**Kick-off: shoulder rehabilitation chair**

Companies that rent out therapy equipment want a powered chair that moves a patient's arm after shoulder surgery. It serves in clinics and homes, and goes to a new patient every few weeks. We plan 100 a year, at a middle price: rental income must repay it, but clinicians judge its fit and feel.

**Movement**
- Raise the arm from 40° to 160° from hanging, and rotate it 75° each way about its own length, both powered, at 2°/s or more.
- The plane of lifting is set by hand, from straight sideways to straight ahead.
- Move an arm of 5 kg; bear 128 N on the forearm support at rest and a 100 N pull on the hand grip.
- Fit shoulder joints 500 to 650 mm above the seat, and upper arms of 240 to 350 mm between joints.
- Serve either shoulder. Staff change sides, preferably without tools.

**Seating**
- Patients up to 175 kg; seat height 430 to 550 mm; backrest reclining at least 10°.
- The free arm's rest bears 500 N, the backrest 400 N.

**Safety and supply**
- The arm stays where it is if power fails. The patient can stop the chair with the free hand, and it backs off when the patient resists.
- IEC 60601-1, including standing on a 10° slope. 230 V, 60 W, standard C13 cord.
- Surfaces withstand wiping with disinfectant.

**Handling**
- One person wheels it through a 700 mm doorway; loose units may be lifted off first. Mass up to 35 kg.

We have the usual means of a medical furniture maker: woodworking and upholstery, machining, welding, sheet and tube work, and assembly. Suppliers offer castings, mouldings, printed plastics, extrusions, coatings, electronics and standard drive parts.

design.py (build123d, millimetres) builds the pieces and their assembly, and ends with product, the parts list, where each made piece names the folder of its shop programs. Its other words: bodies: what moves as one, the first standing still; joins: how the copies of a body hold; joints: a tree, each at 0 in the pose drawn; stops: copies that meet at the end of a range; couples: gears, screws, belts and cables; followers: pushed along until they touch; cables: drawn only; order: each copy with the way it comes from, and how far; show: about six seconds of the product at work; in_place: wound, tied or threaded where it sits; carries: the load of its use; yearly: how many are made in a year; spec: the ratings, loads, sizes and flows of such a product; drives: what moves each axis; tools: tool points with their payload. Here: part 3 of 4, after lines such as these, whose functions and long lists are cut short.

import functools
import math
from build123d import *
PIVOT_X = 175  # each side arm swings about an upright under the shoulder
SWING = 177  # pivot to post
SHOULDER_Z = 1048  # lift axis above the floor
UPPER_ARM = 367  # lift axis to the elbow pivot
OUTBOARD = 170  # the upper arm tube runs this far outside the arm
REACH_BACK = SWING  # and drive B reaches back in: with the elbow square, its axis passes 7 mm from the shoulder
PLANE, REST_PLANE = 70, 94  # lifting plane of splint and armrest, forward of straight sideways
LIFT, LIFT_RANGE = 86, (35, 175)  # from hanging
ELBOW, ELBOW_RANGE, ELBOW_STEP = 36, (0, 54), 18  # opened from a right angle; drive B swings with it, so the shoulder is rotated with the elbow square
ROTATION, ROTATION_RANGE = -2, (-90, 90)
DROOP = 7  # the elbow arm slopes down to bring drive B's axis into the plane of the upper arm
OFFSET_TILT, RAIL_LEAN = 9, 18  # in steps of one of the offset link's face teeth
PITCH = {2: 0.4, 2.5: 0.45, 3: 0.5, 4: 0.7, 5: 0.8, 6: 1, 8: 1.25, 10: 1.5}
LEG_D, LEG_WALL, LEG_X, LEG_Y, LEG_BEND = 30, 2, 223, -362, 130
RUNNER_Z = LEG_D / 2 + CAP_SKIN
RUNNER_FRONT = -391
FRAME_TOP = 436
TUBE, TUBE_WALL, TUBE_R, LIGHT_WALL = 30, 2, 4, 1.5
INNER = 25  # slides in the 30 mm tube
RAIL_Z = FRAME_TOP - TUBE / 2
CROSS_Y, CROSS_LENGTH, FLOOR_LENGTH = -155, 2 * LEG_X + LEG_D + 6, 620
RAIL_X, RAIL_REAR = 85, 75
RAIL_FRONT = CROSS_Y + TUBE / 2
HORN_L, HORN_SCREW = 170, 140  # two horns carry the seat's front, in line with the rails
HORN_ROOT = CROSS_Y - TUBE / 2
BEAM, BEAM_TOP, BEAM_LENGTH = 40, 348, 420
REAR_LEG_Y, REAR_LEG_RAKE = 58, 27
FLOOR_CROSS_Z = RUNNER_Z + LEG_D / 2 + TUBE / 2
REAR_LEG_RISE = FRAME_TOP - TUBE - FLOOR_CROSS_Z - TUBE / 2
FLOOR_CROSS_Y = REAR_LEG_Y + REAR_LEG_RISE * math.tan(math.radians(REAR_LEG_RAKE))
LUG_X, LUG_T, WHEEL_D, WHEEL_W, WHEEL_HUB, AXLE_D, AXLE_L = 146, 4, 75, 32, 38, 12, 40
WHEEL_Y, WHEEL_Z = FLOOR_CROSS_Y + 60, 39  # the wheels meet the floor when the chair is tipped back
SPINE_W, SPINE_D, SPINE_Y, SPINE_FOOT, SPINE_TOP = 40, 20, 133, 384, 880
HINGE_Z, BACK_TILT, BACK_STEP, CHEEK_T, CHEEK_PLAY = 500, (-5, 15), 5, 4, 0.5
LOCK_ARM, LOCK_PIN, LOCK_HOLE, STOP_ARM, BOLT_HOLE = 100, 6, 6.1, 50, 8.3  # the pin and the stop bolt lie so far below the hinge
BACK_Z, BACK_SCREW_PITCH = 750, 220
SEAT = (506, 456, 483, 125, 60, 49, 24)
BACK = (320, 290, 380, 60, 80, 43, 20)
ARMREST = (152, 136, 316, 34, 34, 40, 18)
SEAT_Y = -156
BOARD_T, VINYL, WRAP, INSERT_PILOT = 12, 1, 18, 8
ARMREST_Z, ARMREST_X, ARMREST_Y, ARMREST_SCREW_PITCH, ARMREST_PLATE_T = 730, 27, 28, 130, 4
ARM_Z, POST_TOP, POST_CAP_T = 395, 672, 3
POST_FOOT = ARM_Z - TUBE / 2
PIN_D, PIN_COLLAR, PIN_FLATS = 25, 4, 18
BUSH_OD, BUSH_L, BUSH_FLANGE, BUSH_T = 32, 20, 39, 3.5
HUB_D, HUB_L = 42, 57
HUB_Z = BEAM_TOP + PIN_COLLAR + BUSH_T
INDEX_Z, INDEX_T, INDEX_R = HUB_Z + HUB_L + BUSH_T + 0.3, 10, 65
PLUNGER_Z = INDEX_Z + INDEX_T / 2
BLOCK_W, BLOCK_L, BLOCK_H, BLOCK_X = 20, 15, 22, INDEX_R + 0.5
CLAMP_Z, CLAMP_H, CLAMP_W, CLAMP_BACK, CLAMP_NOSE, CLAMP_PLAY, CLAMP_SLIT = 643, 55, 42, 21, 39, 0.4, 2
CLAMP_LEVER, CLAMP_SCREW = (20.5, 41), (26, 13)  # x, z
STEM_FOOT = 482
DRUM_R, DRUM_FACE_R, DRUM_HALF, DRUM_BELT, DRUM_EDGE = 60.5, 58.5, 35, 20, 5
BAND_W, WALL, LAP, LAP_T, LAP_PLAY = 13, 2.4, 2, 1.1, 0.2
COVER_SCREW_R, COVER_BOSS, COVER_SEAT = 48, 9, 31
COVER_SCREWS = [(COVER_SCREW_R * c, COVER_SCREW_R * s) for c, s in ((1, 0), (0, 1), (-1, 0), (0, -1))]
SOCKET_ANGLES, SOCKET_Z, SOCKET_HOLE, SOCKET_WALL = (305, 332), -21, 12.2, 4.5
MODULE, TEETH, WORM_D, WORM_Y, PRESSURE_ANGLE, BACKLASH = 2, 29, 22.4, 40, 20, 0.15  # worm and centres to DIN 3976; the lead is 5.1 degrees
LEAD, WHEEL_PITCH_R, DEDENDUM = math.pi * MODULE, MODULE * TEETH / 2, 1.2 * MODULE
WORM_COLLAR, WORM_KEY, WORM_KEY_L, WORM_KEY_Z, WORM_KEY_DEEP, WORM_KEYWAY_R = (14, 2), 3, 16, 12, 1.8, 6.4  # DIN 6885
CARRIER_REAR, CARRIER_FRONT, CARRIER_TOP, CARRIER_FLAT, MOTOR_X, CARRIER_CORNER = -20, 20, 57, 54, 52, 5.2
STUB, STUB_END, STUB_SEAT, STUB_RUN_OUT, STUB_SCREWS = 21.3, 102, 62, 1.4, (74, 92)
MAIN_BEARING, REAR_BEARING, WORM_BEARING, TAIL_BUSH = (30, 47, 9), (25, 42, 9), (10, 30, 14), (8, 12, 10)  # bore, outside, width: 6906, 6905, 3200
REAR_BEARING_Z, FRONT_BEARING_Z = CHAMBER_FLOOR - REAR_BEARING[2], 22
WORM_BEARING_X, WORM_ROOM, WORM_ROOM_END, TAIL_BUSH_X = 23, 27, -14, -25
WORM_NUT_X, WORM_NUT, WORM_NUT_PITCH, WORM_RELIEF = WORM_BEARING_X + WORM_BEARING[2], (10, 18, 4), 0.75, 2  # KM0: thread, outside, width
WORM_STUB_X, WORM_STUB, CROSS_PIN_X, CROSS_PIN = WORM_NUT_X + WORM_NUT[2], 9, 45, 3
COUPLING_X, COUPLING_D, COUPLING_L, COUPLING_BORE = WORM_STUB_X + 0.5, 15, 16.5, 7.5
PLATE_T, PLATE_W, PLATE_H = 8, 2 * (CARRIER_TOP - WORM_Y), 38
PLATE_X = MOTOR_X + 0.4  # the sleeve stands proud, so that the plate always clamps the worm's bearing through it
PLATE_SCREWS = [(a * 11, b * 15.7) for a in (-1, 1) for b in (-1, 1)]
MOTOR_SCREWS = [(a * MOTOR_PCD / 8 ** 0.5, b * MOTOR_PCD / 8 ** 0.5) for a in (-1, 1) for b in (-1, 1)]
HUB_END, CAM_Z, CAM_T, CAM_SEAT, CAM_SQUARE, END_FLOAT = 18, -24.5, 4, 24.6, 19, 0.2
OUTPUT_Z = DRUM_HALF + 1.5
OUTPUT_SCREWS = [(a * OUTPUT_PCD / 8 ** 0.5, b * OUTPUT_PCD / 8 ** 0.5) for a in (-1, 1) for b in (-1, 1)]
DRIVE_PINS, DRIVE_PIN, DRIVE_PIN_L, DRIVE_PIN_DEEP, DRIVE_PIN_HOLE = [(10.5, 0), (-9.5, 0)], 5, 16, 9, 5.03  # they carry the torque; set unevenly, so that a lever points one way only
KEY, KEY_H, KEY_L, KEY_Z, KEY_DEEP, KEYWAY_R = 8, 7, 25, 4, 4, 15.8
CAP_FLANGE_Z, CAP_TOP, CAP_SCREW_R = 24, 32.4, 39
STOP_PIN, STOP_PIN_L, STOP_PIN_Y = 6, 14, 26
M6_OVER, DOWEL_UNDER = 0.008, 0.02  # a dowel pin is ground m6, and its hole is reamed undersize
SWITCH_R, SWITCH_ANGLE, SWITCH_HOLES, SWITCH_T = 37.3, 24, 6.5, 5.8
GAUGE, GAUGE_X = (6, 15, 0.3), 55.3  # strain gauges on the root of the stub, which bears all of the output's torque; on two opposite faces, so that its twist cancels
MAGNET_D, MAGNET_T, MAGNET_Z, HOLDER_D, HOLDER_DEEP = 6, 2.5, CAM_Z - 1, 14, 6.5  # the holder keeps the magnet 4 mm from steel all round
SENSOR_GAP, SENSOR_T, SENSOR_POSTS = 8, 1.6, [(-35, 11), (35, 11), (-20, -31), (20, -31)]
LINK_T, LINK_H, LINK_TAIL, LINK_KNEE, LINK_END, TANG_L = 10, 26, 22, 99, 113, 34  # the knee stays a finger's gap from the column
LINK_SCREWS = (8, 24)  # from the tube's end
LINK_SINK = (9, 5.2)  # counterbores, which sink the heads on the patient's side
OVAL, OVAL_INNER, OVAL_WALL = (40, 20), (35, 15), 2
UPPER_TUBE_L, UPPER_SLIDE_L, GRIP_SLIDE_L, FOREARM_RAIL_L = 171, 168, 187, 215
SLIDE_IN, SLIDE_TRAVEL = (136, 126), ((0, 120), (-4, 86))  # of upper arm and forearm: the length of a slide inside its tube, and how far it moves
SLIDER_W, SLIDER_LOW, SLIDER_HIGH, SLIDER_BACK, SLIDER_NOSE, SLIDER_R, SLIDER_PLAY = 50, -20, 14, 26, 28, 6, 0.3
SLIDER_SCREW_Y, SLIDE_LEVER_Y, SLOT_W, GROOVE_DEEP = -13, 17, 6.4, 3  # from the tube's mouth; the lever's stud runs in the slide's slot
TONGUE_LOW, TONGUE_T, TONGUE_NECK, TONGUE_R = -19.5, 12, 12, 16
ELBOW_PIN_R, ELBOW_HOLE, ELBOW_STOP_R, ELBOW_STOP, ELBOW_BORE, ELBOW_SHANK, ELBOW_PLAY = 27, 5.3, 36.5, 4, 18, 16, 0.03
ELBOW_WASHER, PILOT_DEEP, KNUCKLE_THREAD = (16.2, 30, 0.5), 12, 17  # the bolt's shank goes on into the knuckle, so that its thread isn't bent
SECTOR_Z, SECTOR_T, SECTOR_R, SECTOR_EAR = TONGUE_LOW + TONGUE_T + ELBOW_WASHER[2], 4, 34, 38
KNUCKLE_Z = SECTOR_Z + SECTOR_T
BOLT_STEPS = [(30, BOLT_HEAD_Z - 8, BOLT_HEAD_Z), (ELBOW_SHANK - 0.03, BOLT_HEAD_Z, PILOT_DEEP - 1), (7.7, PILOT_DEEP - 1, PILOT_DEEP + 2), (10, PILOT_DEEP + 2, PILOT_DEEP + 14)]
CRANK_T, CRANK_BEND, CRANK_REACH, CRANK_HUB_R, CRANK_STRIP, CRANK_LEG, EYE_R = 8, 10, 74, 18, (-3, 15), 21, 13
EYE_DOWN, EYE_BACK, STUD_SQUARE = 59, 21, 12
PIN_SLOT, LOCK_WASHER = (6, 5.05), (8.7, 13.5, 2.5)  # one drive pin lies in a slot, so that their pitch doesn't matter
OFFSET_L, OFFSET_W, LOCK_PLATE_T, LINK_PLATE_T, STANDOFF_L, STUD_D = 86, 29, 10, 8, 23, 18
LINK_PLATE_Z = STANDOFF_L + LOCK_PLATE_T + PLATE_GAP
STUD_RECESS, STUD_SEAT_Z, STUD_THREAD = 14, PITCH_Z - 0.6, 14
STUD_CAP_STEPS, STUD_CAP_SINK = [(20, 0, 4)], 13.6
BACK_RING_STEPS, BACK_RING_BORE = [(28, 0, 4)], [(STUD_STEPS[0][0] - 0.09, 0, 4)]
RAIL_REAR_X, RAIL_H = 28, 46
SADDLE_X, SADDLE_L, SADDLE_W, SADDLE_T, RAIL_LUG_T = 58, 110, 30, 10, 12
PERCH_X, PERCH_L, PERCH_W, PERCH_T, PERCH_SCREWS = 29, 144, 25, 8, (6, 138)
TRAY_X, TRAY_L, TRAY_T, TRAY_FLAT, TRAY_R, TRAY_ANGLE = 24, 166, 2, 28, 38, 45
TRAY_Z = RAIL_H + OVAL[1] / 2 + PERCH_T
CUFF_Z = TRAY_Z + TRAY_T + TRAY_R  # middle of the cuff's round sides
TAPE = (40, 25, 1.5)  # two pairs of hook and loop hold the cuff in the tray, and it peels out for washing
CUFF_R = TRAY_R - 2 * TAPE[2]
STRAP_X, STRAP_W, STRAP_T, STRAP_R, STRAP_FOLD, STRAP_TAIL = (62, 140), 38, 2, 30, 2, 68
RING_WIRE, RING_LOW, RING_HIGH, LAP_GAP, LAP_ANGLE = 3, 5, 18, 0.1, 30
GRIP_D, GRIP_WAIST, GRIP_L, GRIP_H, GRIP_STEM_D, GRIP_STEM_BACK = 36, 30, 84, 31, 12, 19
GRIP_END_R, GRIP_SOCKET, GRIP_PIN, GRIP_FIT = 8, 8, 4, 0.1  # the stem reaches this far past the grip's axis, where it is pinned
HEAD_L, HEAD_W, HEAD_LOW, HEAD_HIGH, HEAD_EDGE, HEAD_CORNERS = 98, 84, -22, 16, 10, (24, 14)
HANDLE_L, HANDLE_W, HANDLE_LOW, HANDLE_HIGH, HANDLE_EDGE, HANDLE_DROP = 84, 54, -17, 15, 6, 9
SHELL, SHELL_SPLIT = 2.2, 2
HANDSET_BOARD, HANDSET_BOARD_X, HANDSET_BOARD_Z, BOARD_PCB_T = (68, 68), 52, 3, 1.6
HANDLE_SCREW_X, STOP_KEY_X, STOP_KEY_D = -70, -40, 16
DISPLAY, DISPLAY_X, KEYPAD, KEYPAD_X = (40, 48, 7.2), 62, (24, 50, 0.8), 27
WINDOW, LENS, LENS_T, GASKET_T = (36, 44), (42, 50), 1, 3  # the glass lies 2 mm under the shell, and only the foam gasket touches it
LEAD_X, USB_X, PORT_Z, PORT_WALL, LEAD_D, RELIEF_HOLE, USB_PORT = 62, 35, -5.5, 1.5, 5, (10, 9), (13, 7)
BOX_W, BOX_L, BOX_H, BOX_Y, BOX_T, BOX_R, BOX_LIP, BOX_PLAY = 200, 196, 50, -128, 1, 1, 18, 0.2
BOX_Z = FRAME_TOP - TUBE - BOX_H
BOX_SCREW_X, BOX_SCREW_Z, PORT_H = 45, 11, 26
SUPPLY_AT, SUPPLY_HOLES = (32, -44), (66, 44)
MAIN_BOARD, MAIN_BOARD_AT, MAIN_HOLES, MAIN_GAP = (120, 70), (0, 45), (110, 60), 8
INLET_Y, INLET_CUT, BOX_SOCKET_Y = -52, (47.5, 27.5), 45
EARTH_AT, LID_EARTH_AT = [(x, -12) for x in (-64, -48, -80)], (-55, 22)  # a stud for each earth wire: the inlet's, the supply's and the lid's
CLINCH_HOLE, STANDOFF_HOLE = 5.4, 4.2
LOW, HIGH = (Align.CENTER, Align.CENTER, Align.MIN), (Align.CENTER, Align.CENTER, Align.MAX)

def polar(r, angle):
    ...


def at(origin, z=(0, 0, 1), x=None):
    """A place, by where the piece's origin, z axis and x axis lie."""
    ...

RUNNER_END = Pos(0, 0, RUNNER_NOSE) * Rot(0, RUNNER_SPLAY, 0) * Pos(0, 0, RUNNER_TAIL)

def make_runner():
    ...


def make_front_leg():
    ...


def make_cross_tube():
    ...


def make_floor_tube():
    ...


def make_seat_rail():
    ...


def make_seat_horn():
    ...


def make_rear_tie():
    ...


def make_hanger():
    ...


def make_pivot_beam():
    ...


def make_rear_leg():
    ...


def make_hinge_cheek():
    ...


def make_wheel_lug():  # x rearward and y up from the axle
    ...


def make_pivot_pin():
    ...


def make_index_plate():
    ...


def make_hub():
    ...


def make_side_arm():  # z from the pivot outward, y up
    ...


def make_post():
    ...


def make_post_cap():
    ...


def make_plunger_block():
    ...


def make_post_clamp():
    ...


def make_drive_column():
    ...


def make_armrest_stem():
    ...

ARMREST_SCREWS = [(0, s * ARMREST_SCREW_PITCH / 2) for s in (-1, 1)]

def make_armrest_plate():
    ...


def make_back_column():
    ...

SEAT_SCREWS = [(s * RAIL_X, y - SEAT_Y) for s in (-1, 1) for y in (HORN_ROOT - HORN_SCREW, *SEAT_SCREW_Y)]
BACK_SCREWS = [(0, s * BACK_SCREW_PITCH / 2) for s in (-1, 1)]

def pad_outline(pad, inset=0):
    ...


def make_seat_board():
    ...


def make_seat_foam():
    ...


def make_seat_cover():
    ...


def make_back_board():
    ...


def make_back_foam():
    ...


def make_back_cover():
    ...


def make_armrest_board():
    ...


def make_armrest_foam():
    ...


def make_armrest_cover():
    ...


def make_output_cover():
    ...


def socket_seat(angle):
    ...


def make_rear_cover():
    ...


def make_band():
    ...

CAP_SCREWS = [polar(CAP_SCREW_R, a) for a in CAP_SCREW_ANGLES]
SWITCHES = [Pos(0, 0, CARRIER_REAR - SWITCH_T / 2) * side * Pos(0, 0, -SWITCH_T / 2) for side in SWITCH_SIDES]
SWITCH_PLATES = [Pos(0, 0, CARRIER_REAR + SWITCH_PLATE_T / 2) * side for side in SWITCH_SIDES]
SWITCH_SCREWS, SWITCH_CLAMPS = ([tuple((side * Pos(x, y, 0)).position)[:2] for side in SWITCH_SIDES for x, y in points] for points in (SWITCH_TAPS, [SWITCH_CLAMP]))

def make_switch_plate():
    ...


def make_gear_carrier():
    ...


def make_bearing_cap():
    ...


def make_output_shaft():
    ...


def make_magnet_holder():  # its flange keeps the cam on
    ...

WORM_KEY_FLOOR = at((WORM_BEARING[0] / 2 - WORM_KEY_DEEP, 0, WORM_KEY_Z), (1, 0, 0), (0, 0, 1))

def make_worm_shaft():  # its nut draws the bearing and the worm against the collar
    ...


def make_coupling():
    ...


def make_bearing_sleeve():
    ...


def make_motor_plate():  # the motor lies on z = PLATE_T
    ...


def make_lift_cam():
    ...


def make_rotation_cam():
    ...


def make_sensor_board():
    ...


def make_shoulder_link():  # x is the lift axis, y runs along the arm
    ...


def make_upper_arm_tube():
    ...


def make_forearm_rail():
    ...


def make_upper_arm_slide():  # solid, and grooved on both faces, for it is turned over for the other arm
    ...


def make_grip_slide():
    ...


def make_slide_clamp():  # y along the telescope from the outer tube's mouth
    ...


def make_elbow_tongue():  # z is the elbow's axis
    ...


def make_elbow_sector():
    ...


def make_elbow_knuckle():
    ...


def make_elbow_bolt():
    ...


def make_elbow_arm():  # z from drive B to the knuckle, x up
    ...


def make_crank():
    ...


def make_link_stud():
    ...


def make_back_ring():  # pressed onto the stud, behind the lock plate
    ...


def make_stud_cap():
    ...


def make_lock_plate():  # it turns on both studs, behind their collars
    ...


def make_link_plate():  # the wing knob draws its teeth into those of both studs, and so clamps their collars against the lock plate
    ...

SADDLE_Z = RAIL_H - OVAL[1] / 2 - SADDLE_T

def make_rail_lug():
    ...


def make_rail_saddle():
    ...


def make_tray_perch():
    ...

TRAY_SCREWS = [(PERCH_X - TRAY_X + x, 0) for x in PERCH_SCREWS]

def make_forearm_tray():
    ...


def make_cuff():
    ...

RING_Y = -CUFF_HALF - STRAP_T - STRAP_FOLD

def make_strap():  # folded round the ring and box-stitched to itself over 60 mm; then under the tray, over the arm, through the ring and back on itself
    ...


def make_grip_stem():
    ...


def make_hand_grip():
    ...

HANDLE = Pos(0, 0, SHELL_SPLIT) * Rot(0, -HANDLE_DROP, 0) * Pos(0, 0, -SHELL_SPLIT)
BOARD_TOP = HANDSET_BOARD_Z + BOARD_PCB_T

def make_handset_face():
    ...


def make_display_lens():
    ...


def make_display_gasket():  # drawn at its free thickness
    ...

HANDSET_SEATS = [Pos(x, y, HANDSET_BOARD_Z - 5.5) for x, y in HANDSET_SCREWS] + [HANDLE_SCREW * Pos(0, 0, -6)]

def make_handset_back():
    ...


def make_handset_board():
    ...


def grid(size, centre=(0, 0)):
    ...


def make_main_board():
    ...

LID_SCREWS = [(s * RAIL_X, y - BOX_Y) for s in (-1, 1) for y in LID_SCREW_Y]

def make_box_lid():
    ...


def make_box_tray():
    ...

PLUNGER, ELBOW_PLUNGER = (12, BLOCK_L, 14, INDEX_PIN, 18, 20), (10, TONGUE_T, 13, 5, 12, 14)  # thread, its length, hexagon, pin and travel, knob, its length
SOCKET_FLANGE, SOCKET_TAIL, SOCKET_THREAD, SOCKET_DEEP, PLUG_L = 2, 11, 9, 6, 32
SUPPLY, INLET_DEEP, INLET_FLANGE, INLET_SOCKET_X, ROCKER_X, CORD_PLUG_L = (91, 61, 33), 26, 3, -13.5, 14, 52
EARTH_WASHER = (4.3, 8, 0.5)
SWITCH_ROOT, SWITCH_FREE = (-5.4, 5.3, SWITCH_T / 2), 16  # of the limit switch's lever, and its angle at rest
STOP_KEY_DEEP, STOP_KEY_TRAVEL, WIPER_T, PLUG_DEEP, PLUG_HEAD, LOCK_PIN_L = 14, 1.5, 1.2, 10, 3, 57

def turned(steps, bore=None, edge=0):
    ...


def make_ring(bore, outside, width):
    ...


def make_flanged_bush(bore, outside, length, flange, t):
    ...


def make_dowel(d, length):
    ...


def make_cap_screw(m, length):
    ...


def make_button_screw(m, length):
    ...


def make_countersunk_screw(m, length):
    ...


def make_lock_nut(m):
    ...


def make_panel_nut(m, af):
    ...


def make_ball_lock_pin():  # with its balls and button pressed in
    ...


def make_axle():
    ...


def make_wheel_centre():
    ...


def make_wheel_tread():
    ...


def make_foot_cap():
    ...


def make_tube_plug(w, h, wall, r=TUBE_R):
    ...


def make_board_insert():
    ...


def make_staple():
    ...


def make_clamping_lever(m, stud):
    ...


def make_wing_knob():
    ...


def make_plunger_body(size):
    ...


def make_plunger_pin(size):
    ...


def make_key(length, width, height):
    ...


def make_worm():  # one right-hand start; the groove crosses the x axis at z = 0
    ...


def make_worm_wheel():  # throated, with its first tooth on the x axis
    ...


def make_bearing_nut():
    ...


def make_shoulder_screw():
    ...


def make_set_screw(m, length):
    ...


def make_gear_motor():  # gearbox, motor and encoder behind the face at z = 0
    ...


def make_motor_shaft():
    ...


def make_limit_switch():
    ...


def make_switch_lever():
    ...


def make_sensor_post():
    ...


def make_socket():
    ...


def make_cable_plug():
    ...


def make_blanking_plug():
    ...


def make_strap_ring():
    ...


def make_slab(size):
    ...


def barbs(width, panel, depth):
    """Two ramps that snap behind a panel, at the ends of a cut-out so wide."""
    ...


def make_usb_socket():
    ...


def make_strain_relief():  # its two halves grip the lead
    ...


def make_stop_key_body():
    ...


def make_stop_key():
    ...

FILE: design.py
def make_power_supply():
    with BuildPart() as supply:
        Box(*SUPPLY, align=LOW)
        with Locations((SUPPLY[0] / 2, 0, 18)):  # the terminals' step
            Box(34, SUPPLY[1] - 3, SUPPLY[2], align=LOW, mode=Mode.SUBTRACT)
        with Locations((SUPPLY[0] / 2 - 8, 0, 18)), GridLocations(1, 9.5, 1, 5):
            Cylinder(3, 3, align=LOW)
        with Locations((-8.5, 0, SUPPLY[2])), GridLocations(12, 12, 5, 4):
            Cylinder(3, 2, mode=Mode.SUBTRACT)
        with Locations(*grid(SUPPLY_HOLES)):
            Cylinder(3 / 2, 4, align=LOW, mode=Mode.SUBTRACT)
    return supply.part


def c13_outline(play=0):
    with BuildSketch() as outline:
        Rectangle(15.5 + 2 * play, 23 + 2 * play)
        chamfer(outline.vertices().group_by(Axis.X)[-1], 4)
    return Pos(INLET_SOCKET_X, 0) * outline.sketch


def make_mains_inlet():  # IEC 60320 C14
    with BuildPart() as inlet:
        Box(INLET_CUT[0] + 4, INLET_CUT[1] + 3.5, INLET_FLANGE, align=LOW)
        with BuildSketch():
            RectangleRounded(*INLET_CUT, 2)
        extrude(amount=-INLET_DEEP)
        extrude(barbs(INLET_CUT[0], BOX_T, 6), 6, both=True)
        extrude(Pos(0, 0, INLET_FLANGE) * c13_outline(), -17, mode=Mode.SUBTRACT)
        with Locations((ROCKER_X, 0, INLET_FLANGE)):
            Box(11, 18, 12, mode=Mode.SUBTRACT)
    return inlet.part


def make_mains_rocker():
    with BuildPart() as rocker:
        with Locations(Pos(ROCKER_X, 0, 2) * Rot(9, 0, 0)):
            Box(10.8, 16, 5)
    return rocker.part


def make_cord_plug():  # IEC 60320 C13
    with BuildPart() as plug:
        extrude(Pos(0, 0, INLET_FLANGE) * c13_outline(0.02), -17)
        for z, w, h in ((INLET_FLANGE + 1, 18, 26), (26, 18, 26), (38, 11, 12), (CORD_PLUG_L, 9, 9)):
            with BuildSketch(Plane((INLET_SOCKET_X, 0, z))):
                RectangleRounded(w, h, 4)
        loft(ruled=True)
        extrude(Pos(0, 0, INLET_FLANGE) * c13_outline(), 2)
    return plug.part


def make_ring_terminal():
    with BuildPart() as terminal:
        add(make_ring(4.3, 8, 0.8))
        with Locations((6, 0, 0)):
            Box(6, 4, 0.8, align=LOW)
        with Locations((11, 0, 0)):
            Box(6, 4, 3.5, align=LOW)
    return terminal.part


# ---------------------------------------------------------------- where everything stands
SIDES, WORLD, FLIP = (-1, 1), Location(), Rot(180, 0, 0)
RIGHT, LEFT = ARMS = Pos(-PIVOT_X, 0, 0) * Rot(0, 0, 90 + PLANE), Pos(PIVOT_X, 0, 0) * Rot(0, 0, 90 - REST_PLANE)
PLUNGERS = [arm * at((BLOCK_X + BLOCK_L, 0, PLUNGER_Z), (1, 0, 0), (0, 1, 0)) for arm in ARMS]
CLAMPS = RIGHT * Pos(SWING, 0, CLAMP_Z) * Rot(0, 0, 180), LEFT * Pos(SWING, 0, CLAMP_Z)
LEVER_ANGLES = (135, 215)
RUNNERS = [at((s * LEG_X, RUNNER_FRONT, RUNNER_Z), (0, 1, 0), (s, 0, 0)) for s in SIDES]
WHEELS = [at((s * (LUG_X + LUG_T), WHEEL_Y, WHEEL_Z), (s, 0, 0)) for s in SIDES]
HINGE = at((-SPINE_W / 2 - CHEEK_PLAY - CHEEK_T, SPINE_Y, HINGE_Z), (1, 0, 0), (0, 1, 0))
HINGE_W = SPINE_W + 2 * (CHEEK_PLAY + CHEEK_T)
BACK_BOLTS, BACK_PIN = (HINGE, HINGE * Pos(0, -STOP_ARM, 0)), HINGE * Pos(0, -LOCK_ARM, HINGE_W)
SEAT_PAD, BACK_PAD = Pos(0, SEAT_Y, FRAME_TOP), at((0, SPINE_Y - SPINE_D / 2, BACK_Z), (0, -1, 0), (1, 0, 0))
ARMREST_PAD = LEFT * Pos(SWING + ARMREST_X, ARMREST_Y, ARMREST_Z)

UPPER = RIGHT * Pos(0, 0, SHOULDER_Z) * Rot(LIFT - 90, 0, 0)
TONGUE = UPPER * Pos(OUTBOARD, UPPER_ARM, 0)
ELBOW_PIN = TONGUE * Pos(-ELBOW_PIN_R, 0, TONGUE_LOW) * FLIP * Rot(0, 0, 30)
KNUCKLE = TONGUE * Rot(0, 0, -ELBOW)
ELBOW_ARM = KNUCKLE * Pos(-REACH_BACK, 0, 0) * Rot(0, -DROOP, 0)
DRIVES = RIGHT * at((SWING, 0, SHOULDER_Z), (-1, 0, 0), (0, 0, -1)), ELBOW_ARM * at((0, 0, 0), (0, -1, 0), (1, 0, 0))
OUTPUT_ANGLES = -LIFT, 180 - ROTATION - DROOP
OUTPUTS = [drive * Rot(0, 0, angle) for drive, angle in zip(DRIVES, OUTPUT_ANGLES)]
WORM_AXES = [drive * at((0, WORM_Y, 0), (1, 0, 0), (0, 1, 0)) for drive in DRIVES]
WORMS = [axis * Rot(0, 0, 180 + TEETH * (angle - 90)) for axis, angle in zip(WORM_AXES, OUTPUT_ANGLES)]
MOTOR_FACE = PLATE_X + PLATE_T
SWITCH_LEVERS = [drive * place * Pos(*SWITCH_ROOT) * Rot(0, 0, SWITCH_FREE) for drive in DRIVES for place in SWITCHES]
SENSOR_Z = CARRIER_REAR - SENSOR_GAP - SENSOR_T

FOREARM = KNUCKLE * Pos(-REACH_BACK, 0, 0) * Rot(0, ROTATION, 0) * Rot(0, 0, 180)
CRANK_EYE = FOREARM * at((CRANK_REACH, OUTPUT_Z - EYE_BACK, -EYE_DOWN), (1, 0, 0), (0, 1, 0))
OFFSET_LINK = CRANK_EYE * Rot(0, 0, -OFFSET_TILT)
RAIL_EYE = OFFSET_LINK * Pos(OFFSET_L, 0, 0) * Rot(0, 0, OFFSET_TILT - RAIL_LEAN)
EYES = CRANK_EYE, RAIL_EYE
STUD_FEET = [eye * Pos(0, 0, -t) * FLIP for eye, t in zip(EYES, (CRANK_T, RAIL_LUG_T))]
WING_KNOB = OFFSET_LINK * Pos(OFFSET_L / 2, 0, LINK_PLATE_Z + LINK_PLATE_T)
RAIL = RAIL_EYE * at((0, 0, -CRANK_REACH), (0, 1, 0), (0, 0, 1))
RAIL_MOUTH = RAIL_REAR_X + FOREARM_RAIL_L
SLIDERS = UPPER * Pos(OUTBOARD, LINK_END + UPPER_TUBE_L, 0), RAIL * Pos(RAIL_MOUTH, 0, RAIL_H) * Rot(0, 0, -90)
SLIDES = [slider * at((0, -inside, 0), (0, 1, 0), (-1, 0, 0)) for slider, inside in zip(SLIDERS, SLIDE_IN)]
GRIP_STEM = SLIDERS[1] * Pos(0, GRIP_SLIDE_L - SLIDE_IN[1] - GRIP_STEM_BACK, 0)
CUFF = RAIL * Pos(0, 0, CUFF_Z)

HANDSET = ARMREST_PAD * Pos(-54, -106, ARMREST[5] - HEAD_LOW)  # laid on the armrest, where the free hand takes it up
STOP_KEY = HANDSET * HANDLE * Pos(STOP_KEY_X, 0, HANDLE_HIGH)
HANDSET_PORTS = [HANDSET * at((x, SHELL - PORT_WALL - HEAD_W / 2, PORT_Z), (0, -1, 0), (1, 0, 0)) for x in (LEAD_X, USB_X)]
BOX = Pos(0, BOX_Y, BOX_Z)
BOX_SCREWS = [BOX * at((a * BOX_SCREW_X, b * BOX_L / 2, BOX_SCREW_Z), (0, b, 0)) for b in SIDES for a in SIDES]

EARTHS = [*[BOX * Pos(x, y, 0) * Rot(0, 0, -90) for x, y in EARTH_AT], BOX * Pos(*LID_EARTH_AT, BOX_H) * FLIP * Rot(0, 0, 90)]  # three of the tray, and the lid's
INLET = BOX * at((-BOX_W / 2, INLET_Y, PORT_H), (-1, 0, 0), (0, -1, 0))
SOCKET_SEATS = [[drive * socket_seat(a) * Pos(0, 0, 0.2) for a in SOCKET_ANGLES] for drive in DRIVES]
SOCKETS = [*SOCKET_SEATS[0], SOCKET_SEATS[1][0], *[BOX * at((s * BOX_W / 2, BOX_SOCKET_Y, PORT_H), (s, 0, 0)) for s in SIDES]]
SOCKET_PANELS = [SOCKET_WALL] * 3 + [BOX_T] * 2
PADS = (SEAT_PAD, SEAT, SEAT_SCREWS, 13), (BACK_PAD, BACK, BACK_SCREWS, 12), (ARMREST_PAD, ARMREST, ARMREST_SCREWS, 8)  # and their staples


def staple_places(pad, count):
    path = pad_outline(pad, WRAP / 2).wire()
    places = [(path @ ((k + 0.5) / count), path % ((k + 0.5) / count)) for k in range(count)]
    return [at(point, (0, 0, -1), tangent) for point, tangent in places]


if __name__ == "__main__":
    runner, front_leg, seat_rail, hanger, rear_leg = make_runner(), make_front_leg(), make_seat_rail(), make_hanger(), make_rear_leg()
    hinge_cheek, wheel_lug, pivot_pin, index_plate, hub, side_arm = make_hinge_cheek(), make_wheel_lug(), make_pivot_pin(), make_index_plate(), make_hub(), make_side_arm()
    post, post_cap, plunger_block, post_clamp, slide_clamp, link_stud = make_post(), make_post_cap(), make_plunger_block(), make_post_clamp(), make_slide_clamp(), make_link_stud()
    gear_carrier, bearing_cap, output_shaft, worm_wheel, worm = make_gear_carrier(), make_bearing_cap(), make_output_shaft(), make_worm_wheel(), make_worm()
    coupling, bearing_sleeve, motor_plate, sensor_board, stud_cap = make_coupling(), make_bearing_sleeve(), make_motor_plate(), make_sensor_board(), make_stud_cap()
    seat_horn, magnet_holder, back_ring, worm_shaft, switch_plate = make_seat_horn(), make_magnet_holder(), make_back_ring(), make_worm_shaft(), make_switch_plate()
    band, output_cover, rear_cover, strap = make_band(), make_output_cover(), make_rear_cover(), make_strap()
    rake = polar(1, 90 + REAR_LEG_RAKE)
    assembly = Compound(children=[
        *[place * runner for place in RUNNERS],  # Runner
        *[Pos(s * LEG_X, LEG_Y, RUNNER_Z) * front_leg for s in SIDES],  # Front leg
        at((-CROSS_LENGTH / 2, CROSS_Y, RAIL_Z), (1, 0, 0), (0, 1, 0)) * make_cross_tube(),  # Cross tube-1
        at((-FLOOR_LENGTH / 2, FLOOR_CROSS_Y, FLOOR_CROSS_Z), (1, 0, 0), (0, 1, 0)) * make_floor_tube(),  # Floor tube-1
        *[at((s * RAIL_X, RAIL_FRONT, RAIL_Z), (0, 1, 0), (-1, 0, 0)) * seat_rail for s in SIDES],  # Seat rail
        *[at((s * RAIL_X, HORN_ROOT, RAIL_Z), (0, -1, 0), (1, 0, 0)) * seat_horn for s in SIDES],  # Seat horn
        at((TUBE / 2 - RAIL_X, RAIL_REAR - TUBE / 2, RAIL_Z), (1, 0, 0), (0, 1, 0)) * make_rear_tie(),  # Rear tie-1
        *[Pos(s * RAIL_X, 0, BEAM_TOP) * hanger for s in SIDES],  # Hanger
        at((0, 0, BEAM_TOP - BEAM / 2), (1, 0, 0), (0, 1, 0)) * make_pivot_beam(),  # Pivot beam-1
        *[at((s * RAIL_X, (REAR_LEG_Y + FLOOR_CROSS_Y) / 2, FRAME_TOP - TUBE - REAR_LEG_RISE / 2), (0, *rake), (0, -rake[1], rake[0])) * rear_leg for s in SIDES],  # Rear leg
        *[HINGE * Pos(0, 0, z) * hinge_cheek for z in (0, HINGE_W - CHEEK_T)],  # Hinge cheek
        *[at((x, WHEEL_Y, WHEEL_Z), (1, 0, 0), (0, 1, 0)) * wheel_lug for x in (-LUG_X - LUG_T, LUG_X)],  # Wheel lug
        *[Pos(s * PIVOT_X, 0, BEAM_TOP) * pivot_pin for s in SIDES],  # Pivot pin
        *[place * end * make_foot_cap() for end in (FLIP, RUNNER_END) for place in RUNNERS],  # Foot cap
        *[at((s * x / 2, y, z), (s, 0, 0), (0, 1, 0)) * make_tube_plug(TUBE, TUBE, LIGHT_WALL) for x, y, z in ((CROSS_LENGTH, CROSS_Y, RAIL_Z), (FLOOR_LENGTH, FLOOR_CROSS_Y, FLOOR_CROSS_Z)) for s in SIDES],  # Cross plug
        *[at((s * RAIL_X, y, RAIL_Z), (0, way, 0), (1, 0, 0)) * make_tube_plug(TUBE, TUBE, TUBE_WALL) for y, way in ((RAIL_REAR, 1), (HORN_ROOT - HORN_L, -1)) for s in SIDES],  # Rail plug
        *[at((s * BEAM_LENGTH / 2, 0, BEAM_TOP - BEAM / 2), (s, 0, 0), (0, 1, 0)) * make_tube_plug(BEAM, BEAM, TUBE_WALL) for s in SIDES],  # Beam plug
        *[wheel * make_axle() for wheel in WHEELS],  # Axle
        *[wheel * Pos(0, 0, -LUG_T) * FLIP * make_lock_nut(10) for wheel in WHEELS],  # Axle nut
        *[wheel * Pos(0, 0, (AXLE_L - WHEEL_HUB) / 2) * make_wheel_centre() for wheel in WHEELS],  # Wheel centre
        *[wheel * Pos(0, 0, (AXLE_L - WHEEL_HUB) / 2) * make_wheel_tread() for wheel in WHEELS],  # Wheel tread

        Pos(0, SPINE_Y, SPINE_FOOT) * make_back_column(),  # Back column-1
        *[at((0, SPINE_Y, z), (0, 0, way), (1, 0, 0)) * make_tube_plug(SPINE_W, SPINE_D, TUBE_WALL) for z, way in ((SPINE_FOOT, -1), (SPINE_TOP, 1))],  # Column plug
        *[place * FLIP * make_button_screw(8, 60) for place in BACK_BOLTS],  # Back bolt
        *[place * Pos(0, 0, HINGE_W) * make_lock_nut(8) for place in BACK_BOLTS],  # Back nut
        BACK_PIN * make_ball_lock_pin(),  # Back pin-1

        SEAT_PAD * make_seat_board(),  # Seat board-1
        SEAT_PAD * make_seat_foam(),  # Seat foam-1
        SEAT_PAD * make_seat_cover(),  # Seat cover-1
        BACK_PAD * make_back_board(),  # Back board-1
        BACK_PAD * make_back_foam(),  # Back foam-1
        BACK_PAD * make_back_cover(),  # Back cover-1
        ARMREST_PAD * make_armrest_board(),  # Armrest board-1
        ARMREST_PAD * make_armrest_foam(),  # Armrest foam-1
        ARMREST_PAD * make_armrest_cover(),  # Armrest cover-1
        *[place * Pos(x, y, BOARD_T) * make_board_insert() for place, pad, screws, count in PADS for x, y in screws],  # Board insert
        *[place * staple * make_staple() for place, pad, screws, count in PADS for staple in staple_places(pad, count)],  # Staple
        *[SEAT_PAD * Pos(x, y, -TUBE_WALL) * FLIP * make_button_screw(6, 12) for x, y in SEAT_SCREWS],  # Seat screw
        *[BACK_PAD * Pos(x, y, -TUBE_WALL) * FLIP * make_button_screw(6, 12) for x, y in BACK_SCREWS],  # Back screw
        *[ARMREST_PAD * Pos(x, y, -ARMREST_PLATE_T) * FLIP * make_button_screw(6, 16) for x, y in ARMREST_SCREWS],  # Armrest screw

        *[arm * Pos(0, 0, HUB_Z) * hub for arm in ARMS],  # Hub
        *[arm * end * make_flanged_bush(PIN_D, BUSH_OD, BUSH_L, BUSH_FLANGE, BUSH_T) for arm in ARMS for end in (Pos(0, 0, HUB_Z) * FLIP, Pos(0, 0, HUB_Z + HUB_L))],  # Pivot bush
        *[arm * at((0, 0, ARM_Z), (1, 0, 0), (0, 1, 0)) * side_arm for arm in ARMS],  # Side arm
        *[arm * Pos(SWING, 0, POST_FOOT) * post for arm in ARMS],  # Post
        *[arm * Pos(SWING, 0, POST_FOOT) * post_cap for arm in ARMS],  # Post cap
        *[arm * Pos(BLOCK_X + BLOCK_L / 2, 0, ARM_Z + TUBE / 2) * plunger_block for arm in ARMS],  # Plunger block
        *[place * make_plunger_body(PLUNGER) for place in PLUNGERS],  # Plunger body
        *[place * make_plunger_pin(PLUNGER) for place in PLUNGERS],  # Plunger pin
        *[at((s * PIVOT_X, 0, PLUNGER_Z), (0, 0, -s), (s, 0, 0)) * index_plate for s in SIDES],  # Index plate
        *[Pos(s * PIVOT_X, 0, INDEX_Z + INDEX_T) * make_ring(8.4, 24, 2) for s in SIDES],  # Pivot washer
        *[Pos(s * PIVOT_X, 0, INDEX_Z + INDEX_T + 2) * make_button_screw(8, 16) for s in SIDES],  # Pivot screw
        *[clamp * post_clamp for clamp in CLAMPS],  # Post clamp
        *[clamp * at((CLAMP_SCREW[0], CLAMP_W / 2, CLAMP_SCREW[1]), (0, 1, 0)) * make_cap_screw(5, 40) for clamp in CLAMPS],  # Clamp screw
        *[clamp * at((CLAMP_LEVER[0], -CLAMP_W / 2, CLAMP_LEVER[1]), (0, -1, 0), (1, 0, 0)) * Rot(0, 0, a) * make_clamping_lever(6, 30) for clamp, a in zip(CLAMPS, LEVER_ANGLES)],  # Post lever
        RIGHT * Pos(SWING, 0, STEM_FOOT) * make_drive_column(),  # Drive column-1
        LEFT * Pos(SWING, 0, STEM_FOOT) * make_armrest_stem(),  # Armrest stem-1
        ARMREST_PAD * Pos(0, 0, -ARMREST_PLATE_T) * make_armrest_plate(),  # Armrest plate-1

        *[drive * gear_carrier for drive in DRIVES],  # Gear carrier
        *[drive * Pos(x, 0, -INNER / 2) * FLIP * make_button_screw(6, 16) for drive in DRIVES for x in STUB_SCREWS],  # Stub screw
        *[drive * Pos(0, 0, FRONT_BEARING_Z) * make_ring(38.6, *MAIN_BEARING[1:]) for drive in DRIVES],  # Main bearing outer
        *[output * Pos(0, 0, FRONT_BEARING_Z) * make_ring(MAIN_BEARING[0], 38, MAIN_BEARING[2]) for output in OUTPUTS],  # Main bearing inner
        *[drive * Pos(0, 0, REAR_BEARING_Z) * make_ring(33.6, *REAR_BEARING[1:]) for drive in DRIVES],  # Rear bearing outer
        *[output * Pos(0, 0, REAR_BEARING_Z) * make_ring(REAR_BEARING[0], 33, REAR_BEARING[2]) for output in OUTPUTS],  # Rear bearing inner
        *[output * output_shaft for output in OUTPUTS],  # Output shaft
        *[output * Pos(x, y, OUTPUT_Z - DRIVE_PIN_DEEP) * make_dowel(DRIVE_PIN + M6_OVER, DRIVE_PIN_L) for output in OUTPUTS for x, y in DRIVE_PINS],  # Drive pin
        *[output * at((REAR_BEARING[0] / 2 - KEY_DEEP, 0, KEY_Z), (1, 0, 0), (0, 0, 1)) * make_key(KEY_L, KEY, KEY_H) for output in OUTPUTS],  # Key
        *[output * worm_wheel for output in OUTPUTS],  # Worm wheel
        *[drive * bearing_cap for drive in DRIVES],  # Bearing cap
        *[drive * Pos(x, y, CAP_FLANGE_Z) * make_cap_screw(4, 12) for drive in DRIVES for x, y in CAP_SCREWS],  # Cap screw
        *[axis * Pos(0, 0, TAIL_BUSH_X) * make_ring(*TAIL_BUSH) for axis in WORM_AXES],  # Tail bush
        *[place * worm_shaft for place in WORMS],  # Worm shaft
        *[place * WORM_KEY_FLOOR * make_key(WORM_KEY_L, WORM_KEY, WORM_KEY) for place in WORMS],  # Worm key
        *[place * worm for place in WORMS],  # Worm
        *[axis * Pos(0, 0, WORM_BEARING_X) * make_ring(19.6, *WORM_BEARING[1:]) for axis in WORM_AXES],  # Worm bearing outer
        *[place * Pos(0, 0, WORM_BEARING_X) * make_ring(WORM_BEARING[0], 19, WORM_BEARING[2]) for place in WORMS],  # Worm bearing inner
        *[place * Pos(0, 0, WORM_NUT_X) * make_bearing_nut() for place in WORMS],  # Worm nut
        *[place * Pos(0, 0, COUPLING_X) * coupling for place in WORMS],  # Coupling
        *[place * at((-7, 0, CROSS_PIN_X), (1, 0, 0)) * make_ring(1.8, CROSS_PIN, 14) for place in WORMS],  # Cross pin
        *[axis * Pos(0, 0, WORM_NUT_X) * bearing_sleeve for axis in WORM_AXES],  # Bearing sleeve
        *[axis * Pos(0, 0, PLATE_X) * motor_plate for axis in WORM_AXES],  # Motor plate
        *[axis * Pos(0, 0, MOTOR_FACE) * make_gear_motor() for axis in WORM_AXES],  # Gear motor
        *[place * Pos(0, 0, MOTOR_FACE) * make_motor_shaft() for place in WORMS],  # Motor shaft
        *[axis * Pos(x, y, PLATE_X + 0.14) * FLIP * make_countersunk_screw(3, 12) for axis in WORM_AXES for x, y in MOTOR_SCREWS],  # Motor screw
        *[axis * Pos(x, y, MOTOR_FACE) * make_cap_screw(3, 16) for axis in WORM_AXES for x, y in PLATE_SCREWS],  # Plate screw
        OUTPUTS[0] * Pos(0, 0, CAM_Z) * make_lift_cam(),  # Lift cam-1
        OUTPUTS[1] * Pos(0, 0, CAM_Z) * make_rotation_cam(),  # Rotation cam-1
        *[output * magnet_holder for output in OUTPUTS],  # Magnet holder
        *[output * Pos(0, 0, MAGNET_Z) * make_dowel(MAGNET_D, MAGNET_T) for output in OUTPUTS],  # Magnet
        *[drive * Pos(0, STOP_PIN_Y, CAM_Z) * make_dowel(STOP_PIN + M6_OVER, STOP_PIN_L) for drive in DRIVES],  # Stop pin
        *[drive * face * Pos(GAUGE_X, 0, STUB / 2) * make_slab(GAUGE) for drive in DRIVES for face in (FLIP, WORLD)],  # Torque gauge
        *[drive * place * switch_plate for drive in DRIVES for place in SWITCH_PLATES],  # Switch plate
        *[drive * Pos(x, y, CARRIER_REAR) * FLIP * make_button_screw(3, 8) for drive in DRIVES for x, y in SWITCH_CLAMPS],  # Switch plate screw
        *[drive * place * make_limit_switch() for drive in DRIVES for place in SWITCHES],  # Limit switch
        *[place * make_switch_lever() for place in SWITCH_LEVERS],  # Switch lever
        *[drive * Pos(x, y, CARRIER_REAR - SWITCH_T) * FLIP * make_cap_screw(2, 8) for drive in DRIVES for x, y in SWITCH_SCREWS],  # Switch screw
        *[drive * Pos(x, y, CARRIER_REAR) * FLIP * make_sensor_post() for drive in DRIVES for x, y in SENSOR_POSTS],  # Sensor post
        *[drive * Pos(0, 0, SENSOR_Z) * sensor_board for drive in DRIVES],  # Sensor board
        *[drive * Pos(x, y, SENSOR_Z) * FLIP * make_button_screw(2.5, 6) for drive in DRIVES for x, y in SENSOR_POSTS],  # Sensor screw
        *[drive * band for drive in DRIVES],  # Band
        *[drive * output_cover for drive in DRIVES],  # Output cover
        *[drive * rear_cover for drive in DRIVES],  # Rear cover
        *[drive * Pos(0, 0, DRUM_HALF - WALL - WIPER_T) * make_ring(MAIN_BEARING[0] - 1, 40, WIPER_T) for drive in DRIVES],  # Wiper
        *[drive * Pos(x, y, COVER_SEAT) * make_button_screw(3, 16) for drive in DRIVES for x, y in COVER_SCREWS],  # Front cover screw
        *[drive * Pos(x, y, -COVER_SEAT) * FLIP * make_button_screw(3, 16) for drive in DRIVES for x, y in COVER_SCREWS],  # Rear cover screw
        *[place * make_socket() for place in SOCKETS[:-1]],  # Socket
        SOCKETS[-1] * make_socket(),  # Handset socket-1
        *[place * Pos(0, 0, -panel) * FLIP * make_panel_nut(12, 14) for place, panel in zip(SOCKETS, SOCKET_PANELS)],  # Socket nut
        *[place * Pos(0, 0, SOCKET_FLANGE) * make_cable_plug() for place in SOCKETS[:-1]],  # Cable plug
        SOCKETS[-1] * Pos(0, 0, SOCKET_FLANGE) * make_cable_plug(),  # Handset plug-1
        SOCKET_SEATS[1][1] * make_blanking_plug(),  # Blanking plug-1

        UPPER * make_shoulder_link(),  # Shoulder link-1
        *[OUTPUTS[0] * Pos(x, y, OUTPUT_Z + LINK_T - LINK_SINK[1]) * make_cap_screw(5, 12) for x, y in OUTPUT_SCREWS],  # Output screw
        UPPER * at((OUTBOARD, LINK_END, 0), (0, 1, 0), (-1, 0, 0)) * make_upper_arm_tube(),  # Upper arm tube-1
        *[UPPER * Pos(OUTBOARD, LINK_END + y, OVAL[1] / 2) * make_button_screw(4, 12) for y in LINK_SCREWS],  # Link screw
        *[slider * slide_clamp for slider in SLIDERS],  # Slide clamp
        *[slider * Pos(0, SLIDER_SCREW_Y, SLIDER_LOW) * FLIP * make_button_screw(5, 12) for slider in SLIDERS],  # Slider screw
        SLIDERS[0] * Pos(0, SLIDE_LEVER_Y, GROOVE_DEEP - OVAL_INNER[1] / 2 - 20) * FLIP * Rot(0, 0, 90) * make_clamping_lever(6, 20),  # Arm lever-1
        SLIDERS[1] * Pos(0, SLIDE_LEVER_Y, OVAL_INNER[1] / 2 - OVAL_WALL - 30) * FLIP * Rot(0, 0, 35) * make_clamping_lever(6, 30),  # Grip lever-1
        SLIDES[0] * make_upper_arm_slide(),  # Upper arm slide-1
        TONGUE * make_elbow_tongue(),  # Elbow tongue-1
        TONGUE * Pos(0, 0, TONGUE_LOW) * make_ring(ELBOW_SHANK, ELBOW_BORE, TONGUE_T),  # Elbow bush-1
        *[TONGUE * Pos(0, 0, z - ELBOW_WASHER[2]) * make_ring(*ELBOW_WASHER) for z in (SECTOR_Z, TONGUE_LOW)],  # Thrust washer
        TONGUE * Pos(-ELBOW_STOP_R, 0, TONGUE_LOW) * make_dowel(ELBOW_STOP + M6_OVER, 16),  # Elbow stop-1
        ELBOW_PIN * make_plunger_body(ELBOW_PLUNGER),  # Elbow plunger body-1
        ELBOW_PIN * make_plunger_pin(ELBOW_PLUNGER),  # Elbow plunger pin-1
        KNUCKLE * Pos(0, 0, SECTOR_Z) * make_elbow_sector(),  # Elbow sector-1
        KNUCKLE * Pos(0, 0, KNUCKLE_Z) * make_elbow_knuckle(),  # Elbow knuckle-1
        KNUCKLE * Pos(0, 0, KNUCKLE_Z) * make_elbow_bolt(),  # Elbow bolt-1
        KNUCKLE * at((BOLT_STEPS[1][0] / 2 + 8, 0, KNUCKLE_Z + PILOT_DEEP / 2), (1, 0, 0)) * make_set_screw(5, 8),  # Elbow set screw-1
        ELBOW_ARM * at((STUB_SEAT, 0, 0), (1, 0, 0), (0, 0, 1)) * make_elbow_arm(),  # Elbow arm-1

        OUTPUTS[1] * Pos(0, 0, OUTPUT_Z) * make_crank(),  # Crank-1
        OUTPUTS[1] * Pos(0, 0, OUTPUT_Z + CRANK_T) * make_ring(*LOCK_WASHER),  # Crank washer-1
        OUTPUTS[1] * Pos(0, 0, OUTPUT_Z + CRANK_T + LOCK_WASHER[2]) * make_cap_screw(8, 20),  # Crank screw-1
        *[eye * link_stud for eye in EYES],  # Link stud
        *[end * stud_cap for end in STUD_FEET],  # Stud cap
        *[end * Pos(0, 0, STUD_CAP_STEPS[0][2] - 0.08) * make_countersunk_screw(6, 16) for end in STUD_FEET],  # Stud screw
        OFFSET_LINK * Pos(0, 0, STANDOFF_L) * make_lock_plate(),  # Lock plate-1
        *[eye * Pos(0, 0, STANDOFF_L - BACK_RING_STEPS[0][2] - 0.2) * back_ring for eye in EYES],  # Back ring
        OFFSET_LINK * Pos(0, 0, LINK_PLATE_Z) * make_link_plate(),  # Link plate-1
        *[eye * Pos(0, 0, STUD_SEAT_Z) * make_shoulder_screw() for eye in EYES],  # Shoulder screw
        WING_KNOB * make_wing_knob(),  # Wing knob-1
        RAIL_EYE * Pos(0, 0, -RAIL_LUG_T) * make_rail_lug(),  # Rail lug-1
        RAIL * at((SADDLE_X, 0, SADDLE_Z + SADDLE_T / 2), (1, 0, 0), (0, 1, 0)) * make_rail_saddle(),  # Rail saddle-1
        RAIL * at((RAIL_REAR_X, 0, RAIL_H), (1, 0, 0), (0, 1, 0)) * make_forearm_rail(),  # Forearm rail-1
        RAIL * at((RAIL_REAR_X, 0, RAIL_H), (-1, 0, 0), (0, 1, 0)) * make_tube_plug(*OVAL, OVAL_WALL, OVAL[1] / 2),  # Rail end plug-1
        RAIL * at((PERCH_X, 0, TRAY_Z - PERCH_T / 2), (1, 0, 0), (0, 1, 0)) * make_tray_perch(),  # Tray perch-1
        RAIL * Pos(TRAY_X, 0, TRAY_Z) * make_forearm_tray(),  # Forearm tray-1
        *[RAIL * Pos(TRAY_X + x, y, TRAY_Z + TRAY_T) * make_button_screw(5, 8) for x, y in TRAY_SCREWS],  # Tray screw
        *[CUFF * Pos(x, 0, -TRAY_R) * make_slab(TAPE) for x in STRAP_X],  # Hook tape
        *[CUFF * Pos(x, 0, TAPE[2] - TRAY_R) * make_slab(TAPE) for x in STRAP_X],  # Loop tape
        CUFF * Pos(0, 0, -CUFF_R) * make_cuff(),  # Cuff-1
        *[CUFF * Pos(x, 0, 0) * strap for x in STRAP_X],  # Strap
        *[CUFF * Pos(x, RING_Y, (RING_LOW + RING_HIGH) / 2) * make_strap_ring() for x in STRAP_X],  # Strap ring
        SLIDES[1] * make_grip_slide(),  # Grip slide-1
        SLIDES[1] * Pos(0, 0, GRIP_SLIDE_L) * make_tube_plug(*OVAL_INNER, OVAL_WALL, OVAL_INNER[1] / 2),  # Slide end plug-1
        GRIP_STEM * make_grip_stem(),  # Grip stem-1
        GRIP_STEM * at((0, 0, GRIP_H), (1, 0, 0), (0, 0, 1)) * make_hand_grip(),  # Hand grip-1
        GRIP_STEM * at((0, -15, GRIP_H), (0, 1, 0)) * make_ring(2.4, GRIP_PIN, 30),  # Grip pin-1

        HANDSET * make_handset_back(),  # Handset back-1
        HANDSET * make_handset_face(),  # Handset face-1

        HANDSET * Pos(HANDSET_BOARD_X, 0, HANDSET_BOARD_Z) * make_handset_board(),  # Handset board-1
        HANDSET * Pos(DISPLAY_X, 0, BOARD_TOP) * make_slab(DISPLAY),  # Display-1
        HANDSET * Pos(DISPLAY_X, 0, HEAD_HIGH - SHELL - GASKET_T) * make_display_gasket(),  # Display gasket-1
        HANDSET * Pos(DISPLAY_X, 0, HEAD_HIGH - LENS_T) * make_display_lens(),  # Display lens-1
        HANDSET * Pos(KEYPAD_X, 0, HEAD_HIGH - KEYPAD[2]) * make_slab(KEYPAD),  # Keypad-1
        STOP_KEY * make_stop_key_body(),  # Stop key body-1
        STOP_KEY * make_stop_key(),  # Stop key-1
        STOP_KEY * Pos(0, 0, -SHELL) * FLIP * make_panel_nut(STOP_KEY_D, 18),  # Stop key nut-1
        HANDSET_PORTS[0] * make_strain_relief(),  # Strain relief-1
        HANDSET_PORTS[1] * make_usb_socket(),  # USB socket-1
        *[HANDSET * seat * FLIP * make_button_screw(2.9, 13) for seat in HANDSET_SEATS],  # Handset screw

        BOX * make_box_lid(),  # Box lid-1
        *[BOX * Pos(x, y, BOX_H - BOX_T) * FLIP * make_button_screw(4.2, 9.5) for x, y in LID_SCREWS],  # Lid screw
        BOX * make_box_tray(),  # Box tray-1
        *[place * Pos(0, 0, -2 * BOX_T - BOX_PLAY) * FLIP * turned([(CLINCH_HOLE, -0.9, 0), (7.9, 0, 2)], [(4, -0.9, 2)]) for place in BOX_SCREWS],  # Clinch nut
        *[place * make_button_screw(4, 8) for place in BOX_SCREWS],  # Box screw
        BOX * Pos(*SUPPLY_AT, BOX_T) * Rot(0, 0, 180) * make_power_supply(),  # Power supply-1
        *[BOX * Pos(x, y, 0) * FLIP * make_button_screw(3, 3) for x, y in grid(SUPPLY_HOLES, SUPPLY_AT)],  # Supply screw
        *[BOX * Pos(x, y, 0) * make_ring(3, STANDOFF_HOLE, MAIN_GAP) for x, y in grid(MAIN_HOLES, MAIN_BOARD_AT)],  # Board standoff
        BOX * Pos(*MAIN_BOARD_AT, MAIN_GAP) * make_main_board(),  # Main board-1
        *[BOX * Pos(x, y, MAIN_GAP + BOARD_PCB_T) * make_button_screw(3, 6) for x, y in grid(MAIN_HOLES, MAIN_BOARD_AT)],  # Board screw
        *[place * turned([(4, 0, 12)]) for place in EARTHS],  # Earth stud
        *[place * Pos(0, 0, BOX_T) * make_ring(*EARTH_WASHER) for place in EARTHS],  # Earth washer
        *[place * Pos(0, 0, BOX_T + EARTH_WASHER[2]) * make_ring_terminal() for place in EARTHS],  # Earth terminal
        *[place * Pos(0, 0, BOX_T + EARTH_WASHER[2] + 0.8) * make_lock_nut(4) for place in EARTHS],  # Earth nut
        INLET * make_mains_inlet(),  # Mains inlet-1
        INLET * make_mains_rocker(),  # Mains rocker-1
        INLET * make_cord_plug(),  # Cord plug-1
    ])


# ---------------------------------------------------------------- the product
UP, DOWN, OUT, IN, AHEAD, BACKWARD = (0, 0, 1), (0, 0, -1), (1, 0, 0), (-1, 0, 0), (0, 1, 0), (0, -1, 0)
STEEL, STRONG_STEEL, STAINLESS, ALUMINIUM = "mild steel S235", "structural steel S355", "stainless steel 304", "aluminium 6061-T6"
WHITE, BLUE, BLACK, SILVER, GREY = "white paint", "#2f4f9f leather", "black plastic", "#d5d7da paint", "#a9a9ab plastic"


def spot(frame, *point):
    return [round(v, 3) for v in (frame * Pos(*point)).position]


def way(frame, direction):
    return [round(v, 6) for v in (frame * Pos(*direction)).position - frame.position]


def of(k, name, each=1):
    """The copies of a piece that belong to side or drive k."""
    return [f"{name}-{k * each + n + 1}" for n in range(each)]


def each_of(k, *names):
    return [copy for name in names for copy in of(k, name)]


def put(copies, frame=WORLD, direction=UP, travel=60):
    return {"put": [copies] if isinstance(copies, str) else copies, "from": way(frame, direction), "travel": travel}


def group(name, first, *steps):
    return {"group": name, "steps": [{"put": [first] if isinstance(first, str) else first}, *steps]}


def made(material, finish, *names):
    return {name: {"folder": name.lower().replace(" ", "_"), "material": material, "finish": finish} for name in names}


def thread(male, d, start, end, pitch=None, x=0, y=0):
    return {"male": male, "d": d, "pitch": pitch or PITCH[d], "from": [x, y, start], "to": [x, y, end]}


def unit(name, material, finish, grams, *threads):
    return {"bought": name, "material": material, "finish": finish, "grams": grams, **({"threads": list(threads)} if threads else {})}


def hinge(name, on, moves, frame, axis, span=None, **more):
    return {"name": name, "type": "hinge", "on": on, "moves": moves, "at": spot(frame, 0, 0, 0), "axis": way(frame, axis), **({"range": list(span)} if span else {}), **more}


def slide(name, on, moves, frame, axis, span, **more):
    return {**hinge(name, on, moves, frame, axis, span, **more), "type": "slide"}


def from_pose(span, pose):
    return [end - pose for end in span]


def stops(joint, span, low, high=None):
    return [{"joint": joint, "at": end, "between": pair} for end, pair in zip(span, (low, high or low))]


def cable(d, finish, *points):
    """Each point: body, frame, place, and at the ends a direction."""
    return {"d": d, "finish": finish, "through": [[body, spot(frame, *p), *[way(frame, v) for v in heading]] for body, frame, p, *heading in points]}


def plug_end(body, n, heading):
    return body, SOCKETS[n], (0, 0, SOCKET_FLANGE + PLUG_L), heading


def pad_steps(name, place, inserts, staples):
    return group(name, f"{name} board-1", put([f"Board insert-{n}" for n in inserts], place), put(f"{name} foam-1", place), put(f"{name} cover-1", place, UP, 80),
                 put([f"Staple-{n}" for n in staples], place, DOWN, 20))


def side_arm_steps(k):
    arm, clamp = ARMS[k], CLAMPS[k]
    return [group(f"side arm {k + 1}", of(k, "Hub"), put(of(k, "Side arm"), arm, OUT), put(of(k, "Post"), arm, OUT), put(of(k, "Post cap"), arm, DOWN),
                  put(of(k, "Plunger block"), arm), put(of(k, "Pivot bush", 2)[0], arm, DOWN), put(of(k, "Pivot bush", 2)[1], arm)),
            put(f"@side arm {k + 1}", arm, UP, 120), put(of(k, "Index plate")), put(of(k, "Pivot washer")), put(of(k, "Pivot screw")),
            put(each_of(k, "Plunger body", "Plunger pin"), arm, OUT, 30), put(of(k, "Post clamp")), put(of(k, "Clamp screw"), clamp, AHEAD), put(of(k, "Post lever"), clamp, BACKWARD)]


def socket_steps(n):
    return [put(of(n, "Socket") if n < 4 else "Handset socket-1", SOCKETS[n], UP, 25), put(of(n, "Socket nut"), SOCKETS[n], DOWN, 12)]


def drive_steps(k):
    drive, output, axis, sockets = DRIVES[k], OUTPUTS[k], WORM_AXES[k], ((0, 1), (2,))[k]
    rings = lambda name: each_of(k, f"{name} bearing inner", f"{name} bearing outer")
    return [group(f"shaft {k + 1}", of(k, "Output shaft"), put(of(k, "Drive pin", 2), output), put(of(k, "Key"), output, OUT), put(of(k, "Worm wheel"), output, DOWN), put(rings("Main"), output)),
            group(f"worm {k + 1}", of(k, "Worm shaft"), put(of(k, "Worm key"), WORMS[k], OUT), put(of(k, "Worm"), axis, UP, 70), put(rings("Worm"), axis), put(of(k, "Worm nut"), axis),
                  put(of(k, "Coupling"), axis), put(of(k, "Cross pin"), WORMS[k], OUT)),
            group(f"motor {k + 1}", each_of(k, "Gear motor", "Motor shaft"), put(of(k, "Motor plate"), axis, DOWN), put(of(k, "Motor screw", 4), axis, DOWN)),
            group(f"output cover {k + 1}", of(k, "Output cover"), put(of(k, "Wiper"), drive, DOWN)),
            group(f"rear cover {k + 1}", of(k, "Rear cover"), *[step for n in sockets for step in socket_steps(n)], *[put("Blanking plug-1", SOCKET_SEATS[1][1])] * k),
            group(f"drive {k + 1}", of(k, "Gear carrier"), put(of(k, "Tail bush"), axis, DOWN), put(of(k, "Stop pin"), drive, DOWN),
                  *[put(gauge, drive, face) for gauge, face in zip(of(k, "Torque gauge", 2), (DOWN, UP))], put(rings("Rear"), drive),
                  put(f"@shaft {k + 1}", drive), put(of(k, "Bearing cap"), drive), put(of(k, "Cap screw", 3), drive),
                  {**put(f"@worm {k + 1}", axis, UP, 85), "lead": LEAD, "at": spot(axis, 0, 0, 0)}, put(of(k, "Bearing sleeve"), axis),
                  put(f"@motor {k + 1}", axis), put(of(k, "Plate screw", 4), axis, UP, 110),
                  put(of(k, "Switch plate", 2), drive, DOWN), put(of(k, "Switch plate screw", 2), drive, DOWN),
                  put(("Lift cam-1", "Rotation cam-1")[k], drive, DOWN), put(of(k, "Magnet holder"), drive, DOWN), put(of(k, "Magnet"), drive, DOWN),
                  *[put(each_of(2 * k + n, "Limit switch", "Switch lever"), drive, DOWN) for n in (0, 1)],
                  put(of(k, "Switch screw", 4), drive, DOWN), put(of(k, "Sensor post", 4), drive, DOWN), put(of(k, "Sensor board"), drive, DOWN),
                  put(of(k, "Sensor screw", 4), drive, DOWN), put(of(k, "Band"), drive), put(f"@output cover {k + 1}", drive), put(of(k, "Front cover screw", 4), drive),
                  put(f"@rear cover {k + 1}", drive, DOWN), put(of(k, "Rear cover screw", 4), drive, DOWN))]


def slider_steps(k, slide_group):
    return [put(of(k, "Slide clamp"), SLIDERS[k], AHEAD), put(of(k, "Slider screw"), SLIDERS[k], DOWN), put(slide_group, SLIDERS[k], AHEAD, 200), put(("Arm lever-1", "Grip lever-1")[k], SLIDERS[k], DOWN)]
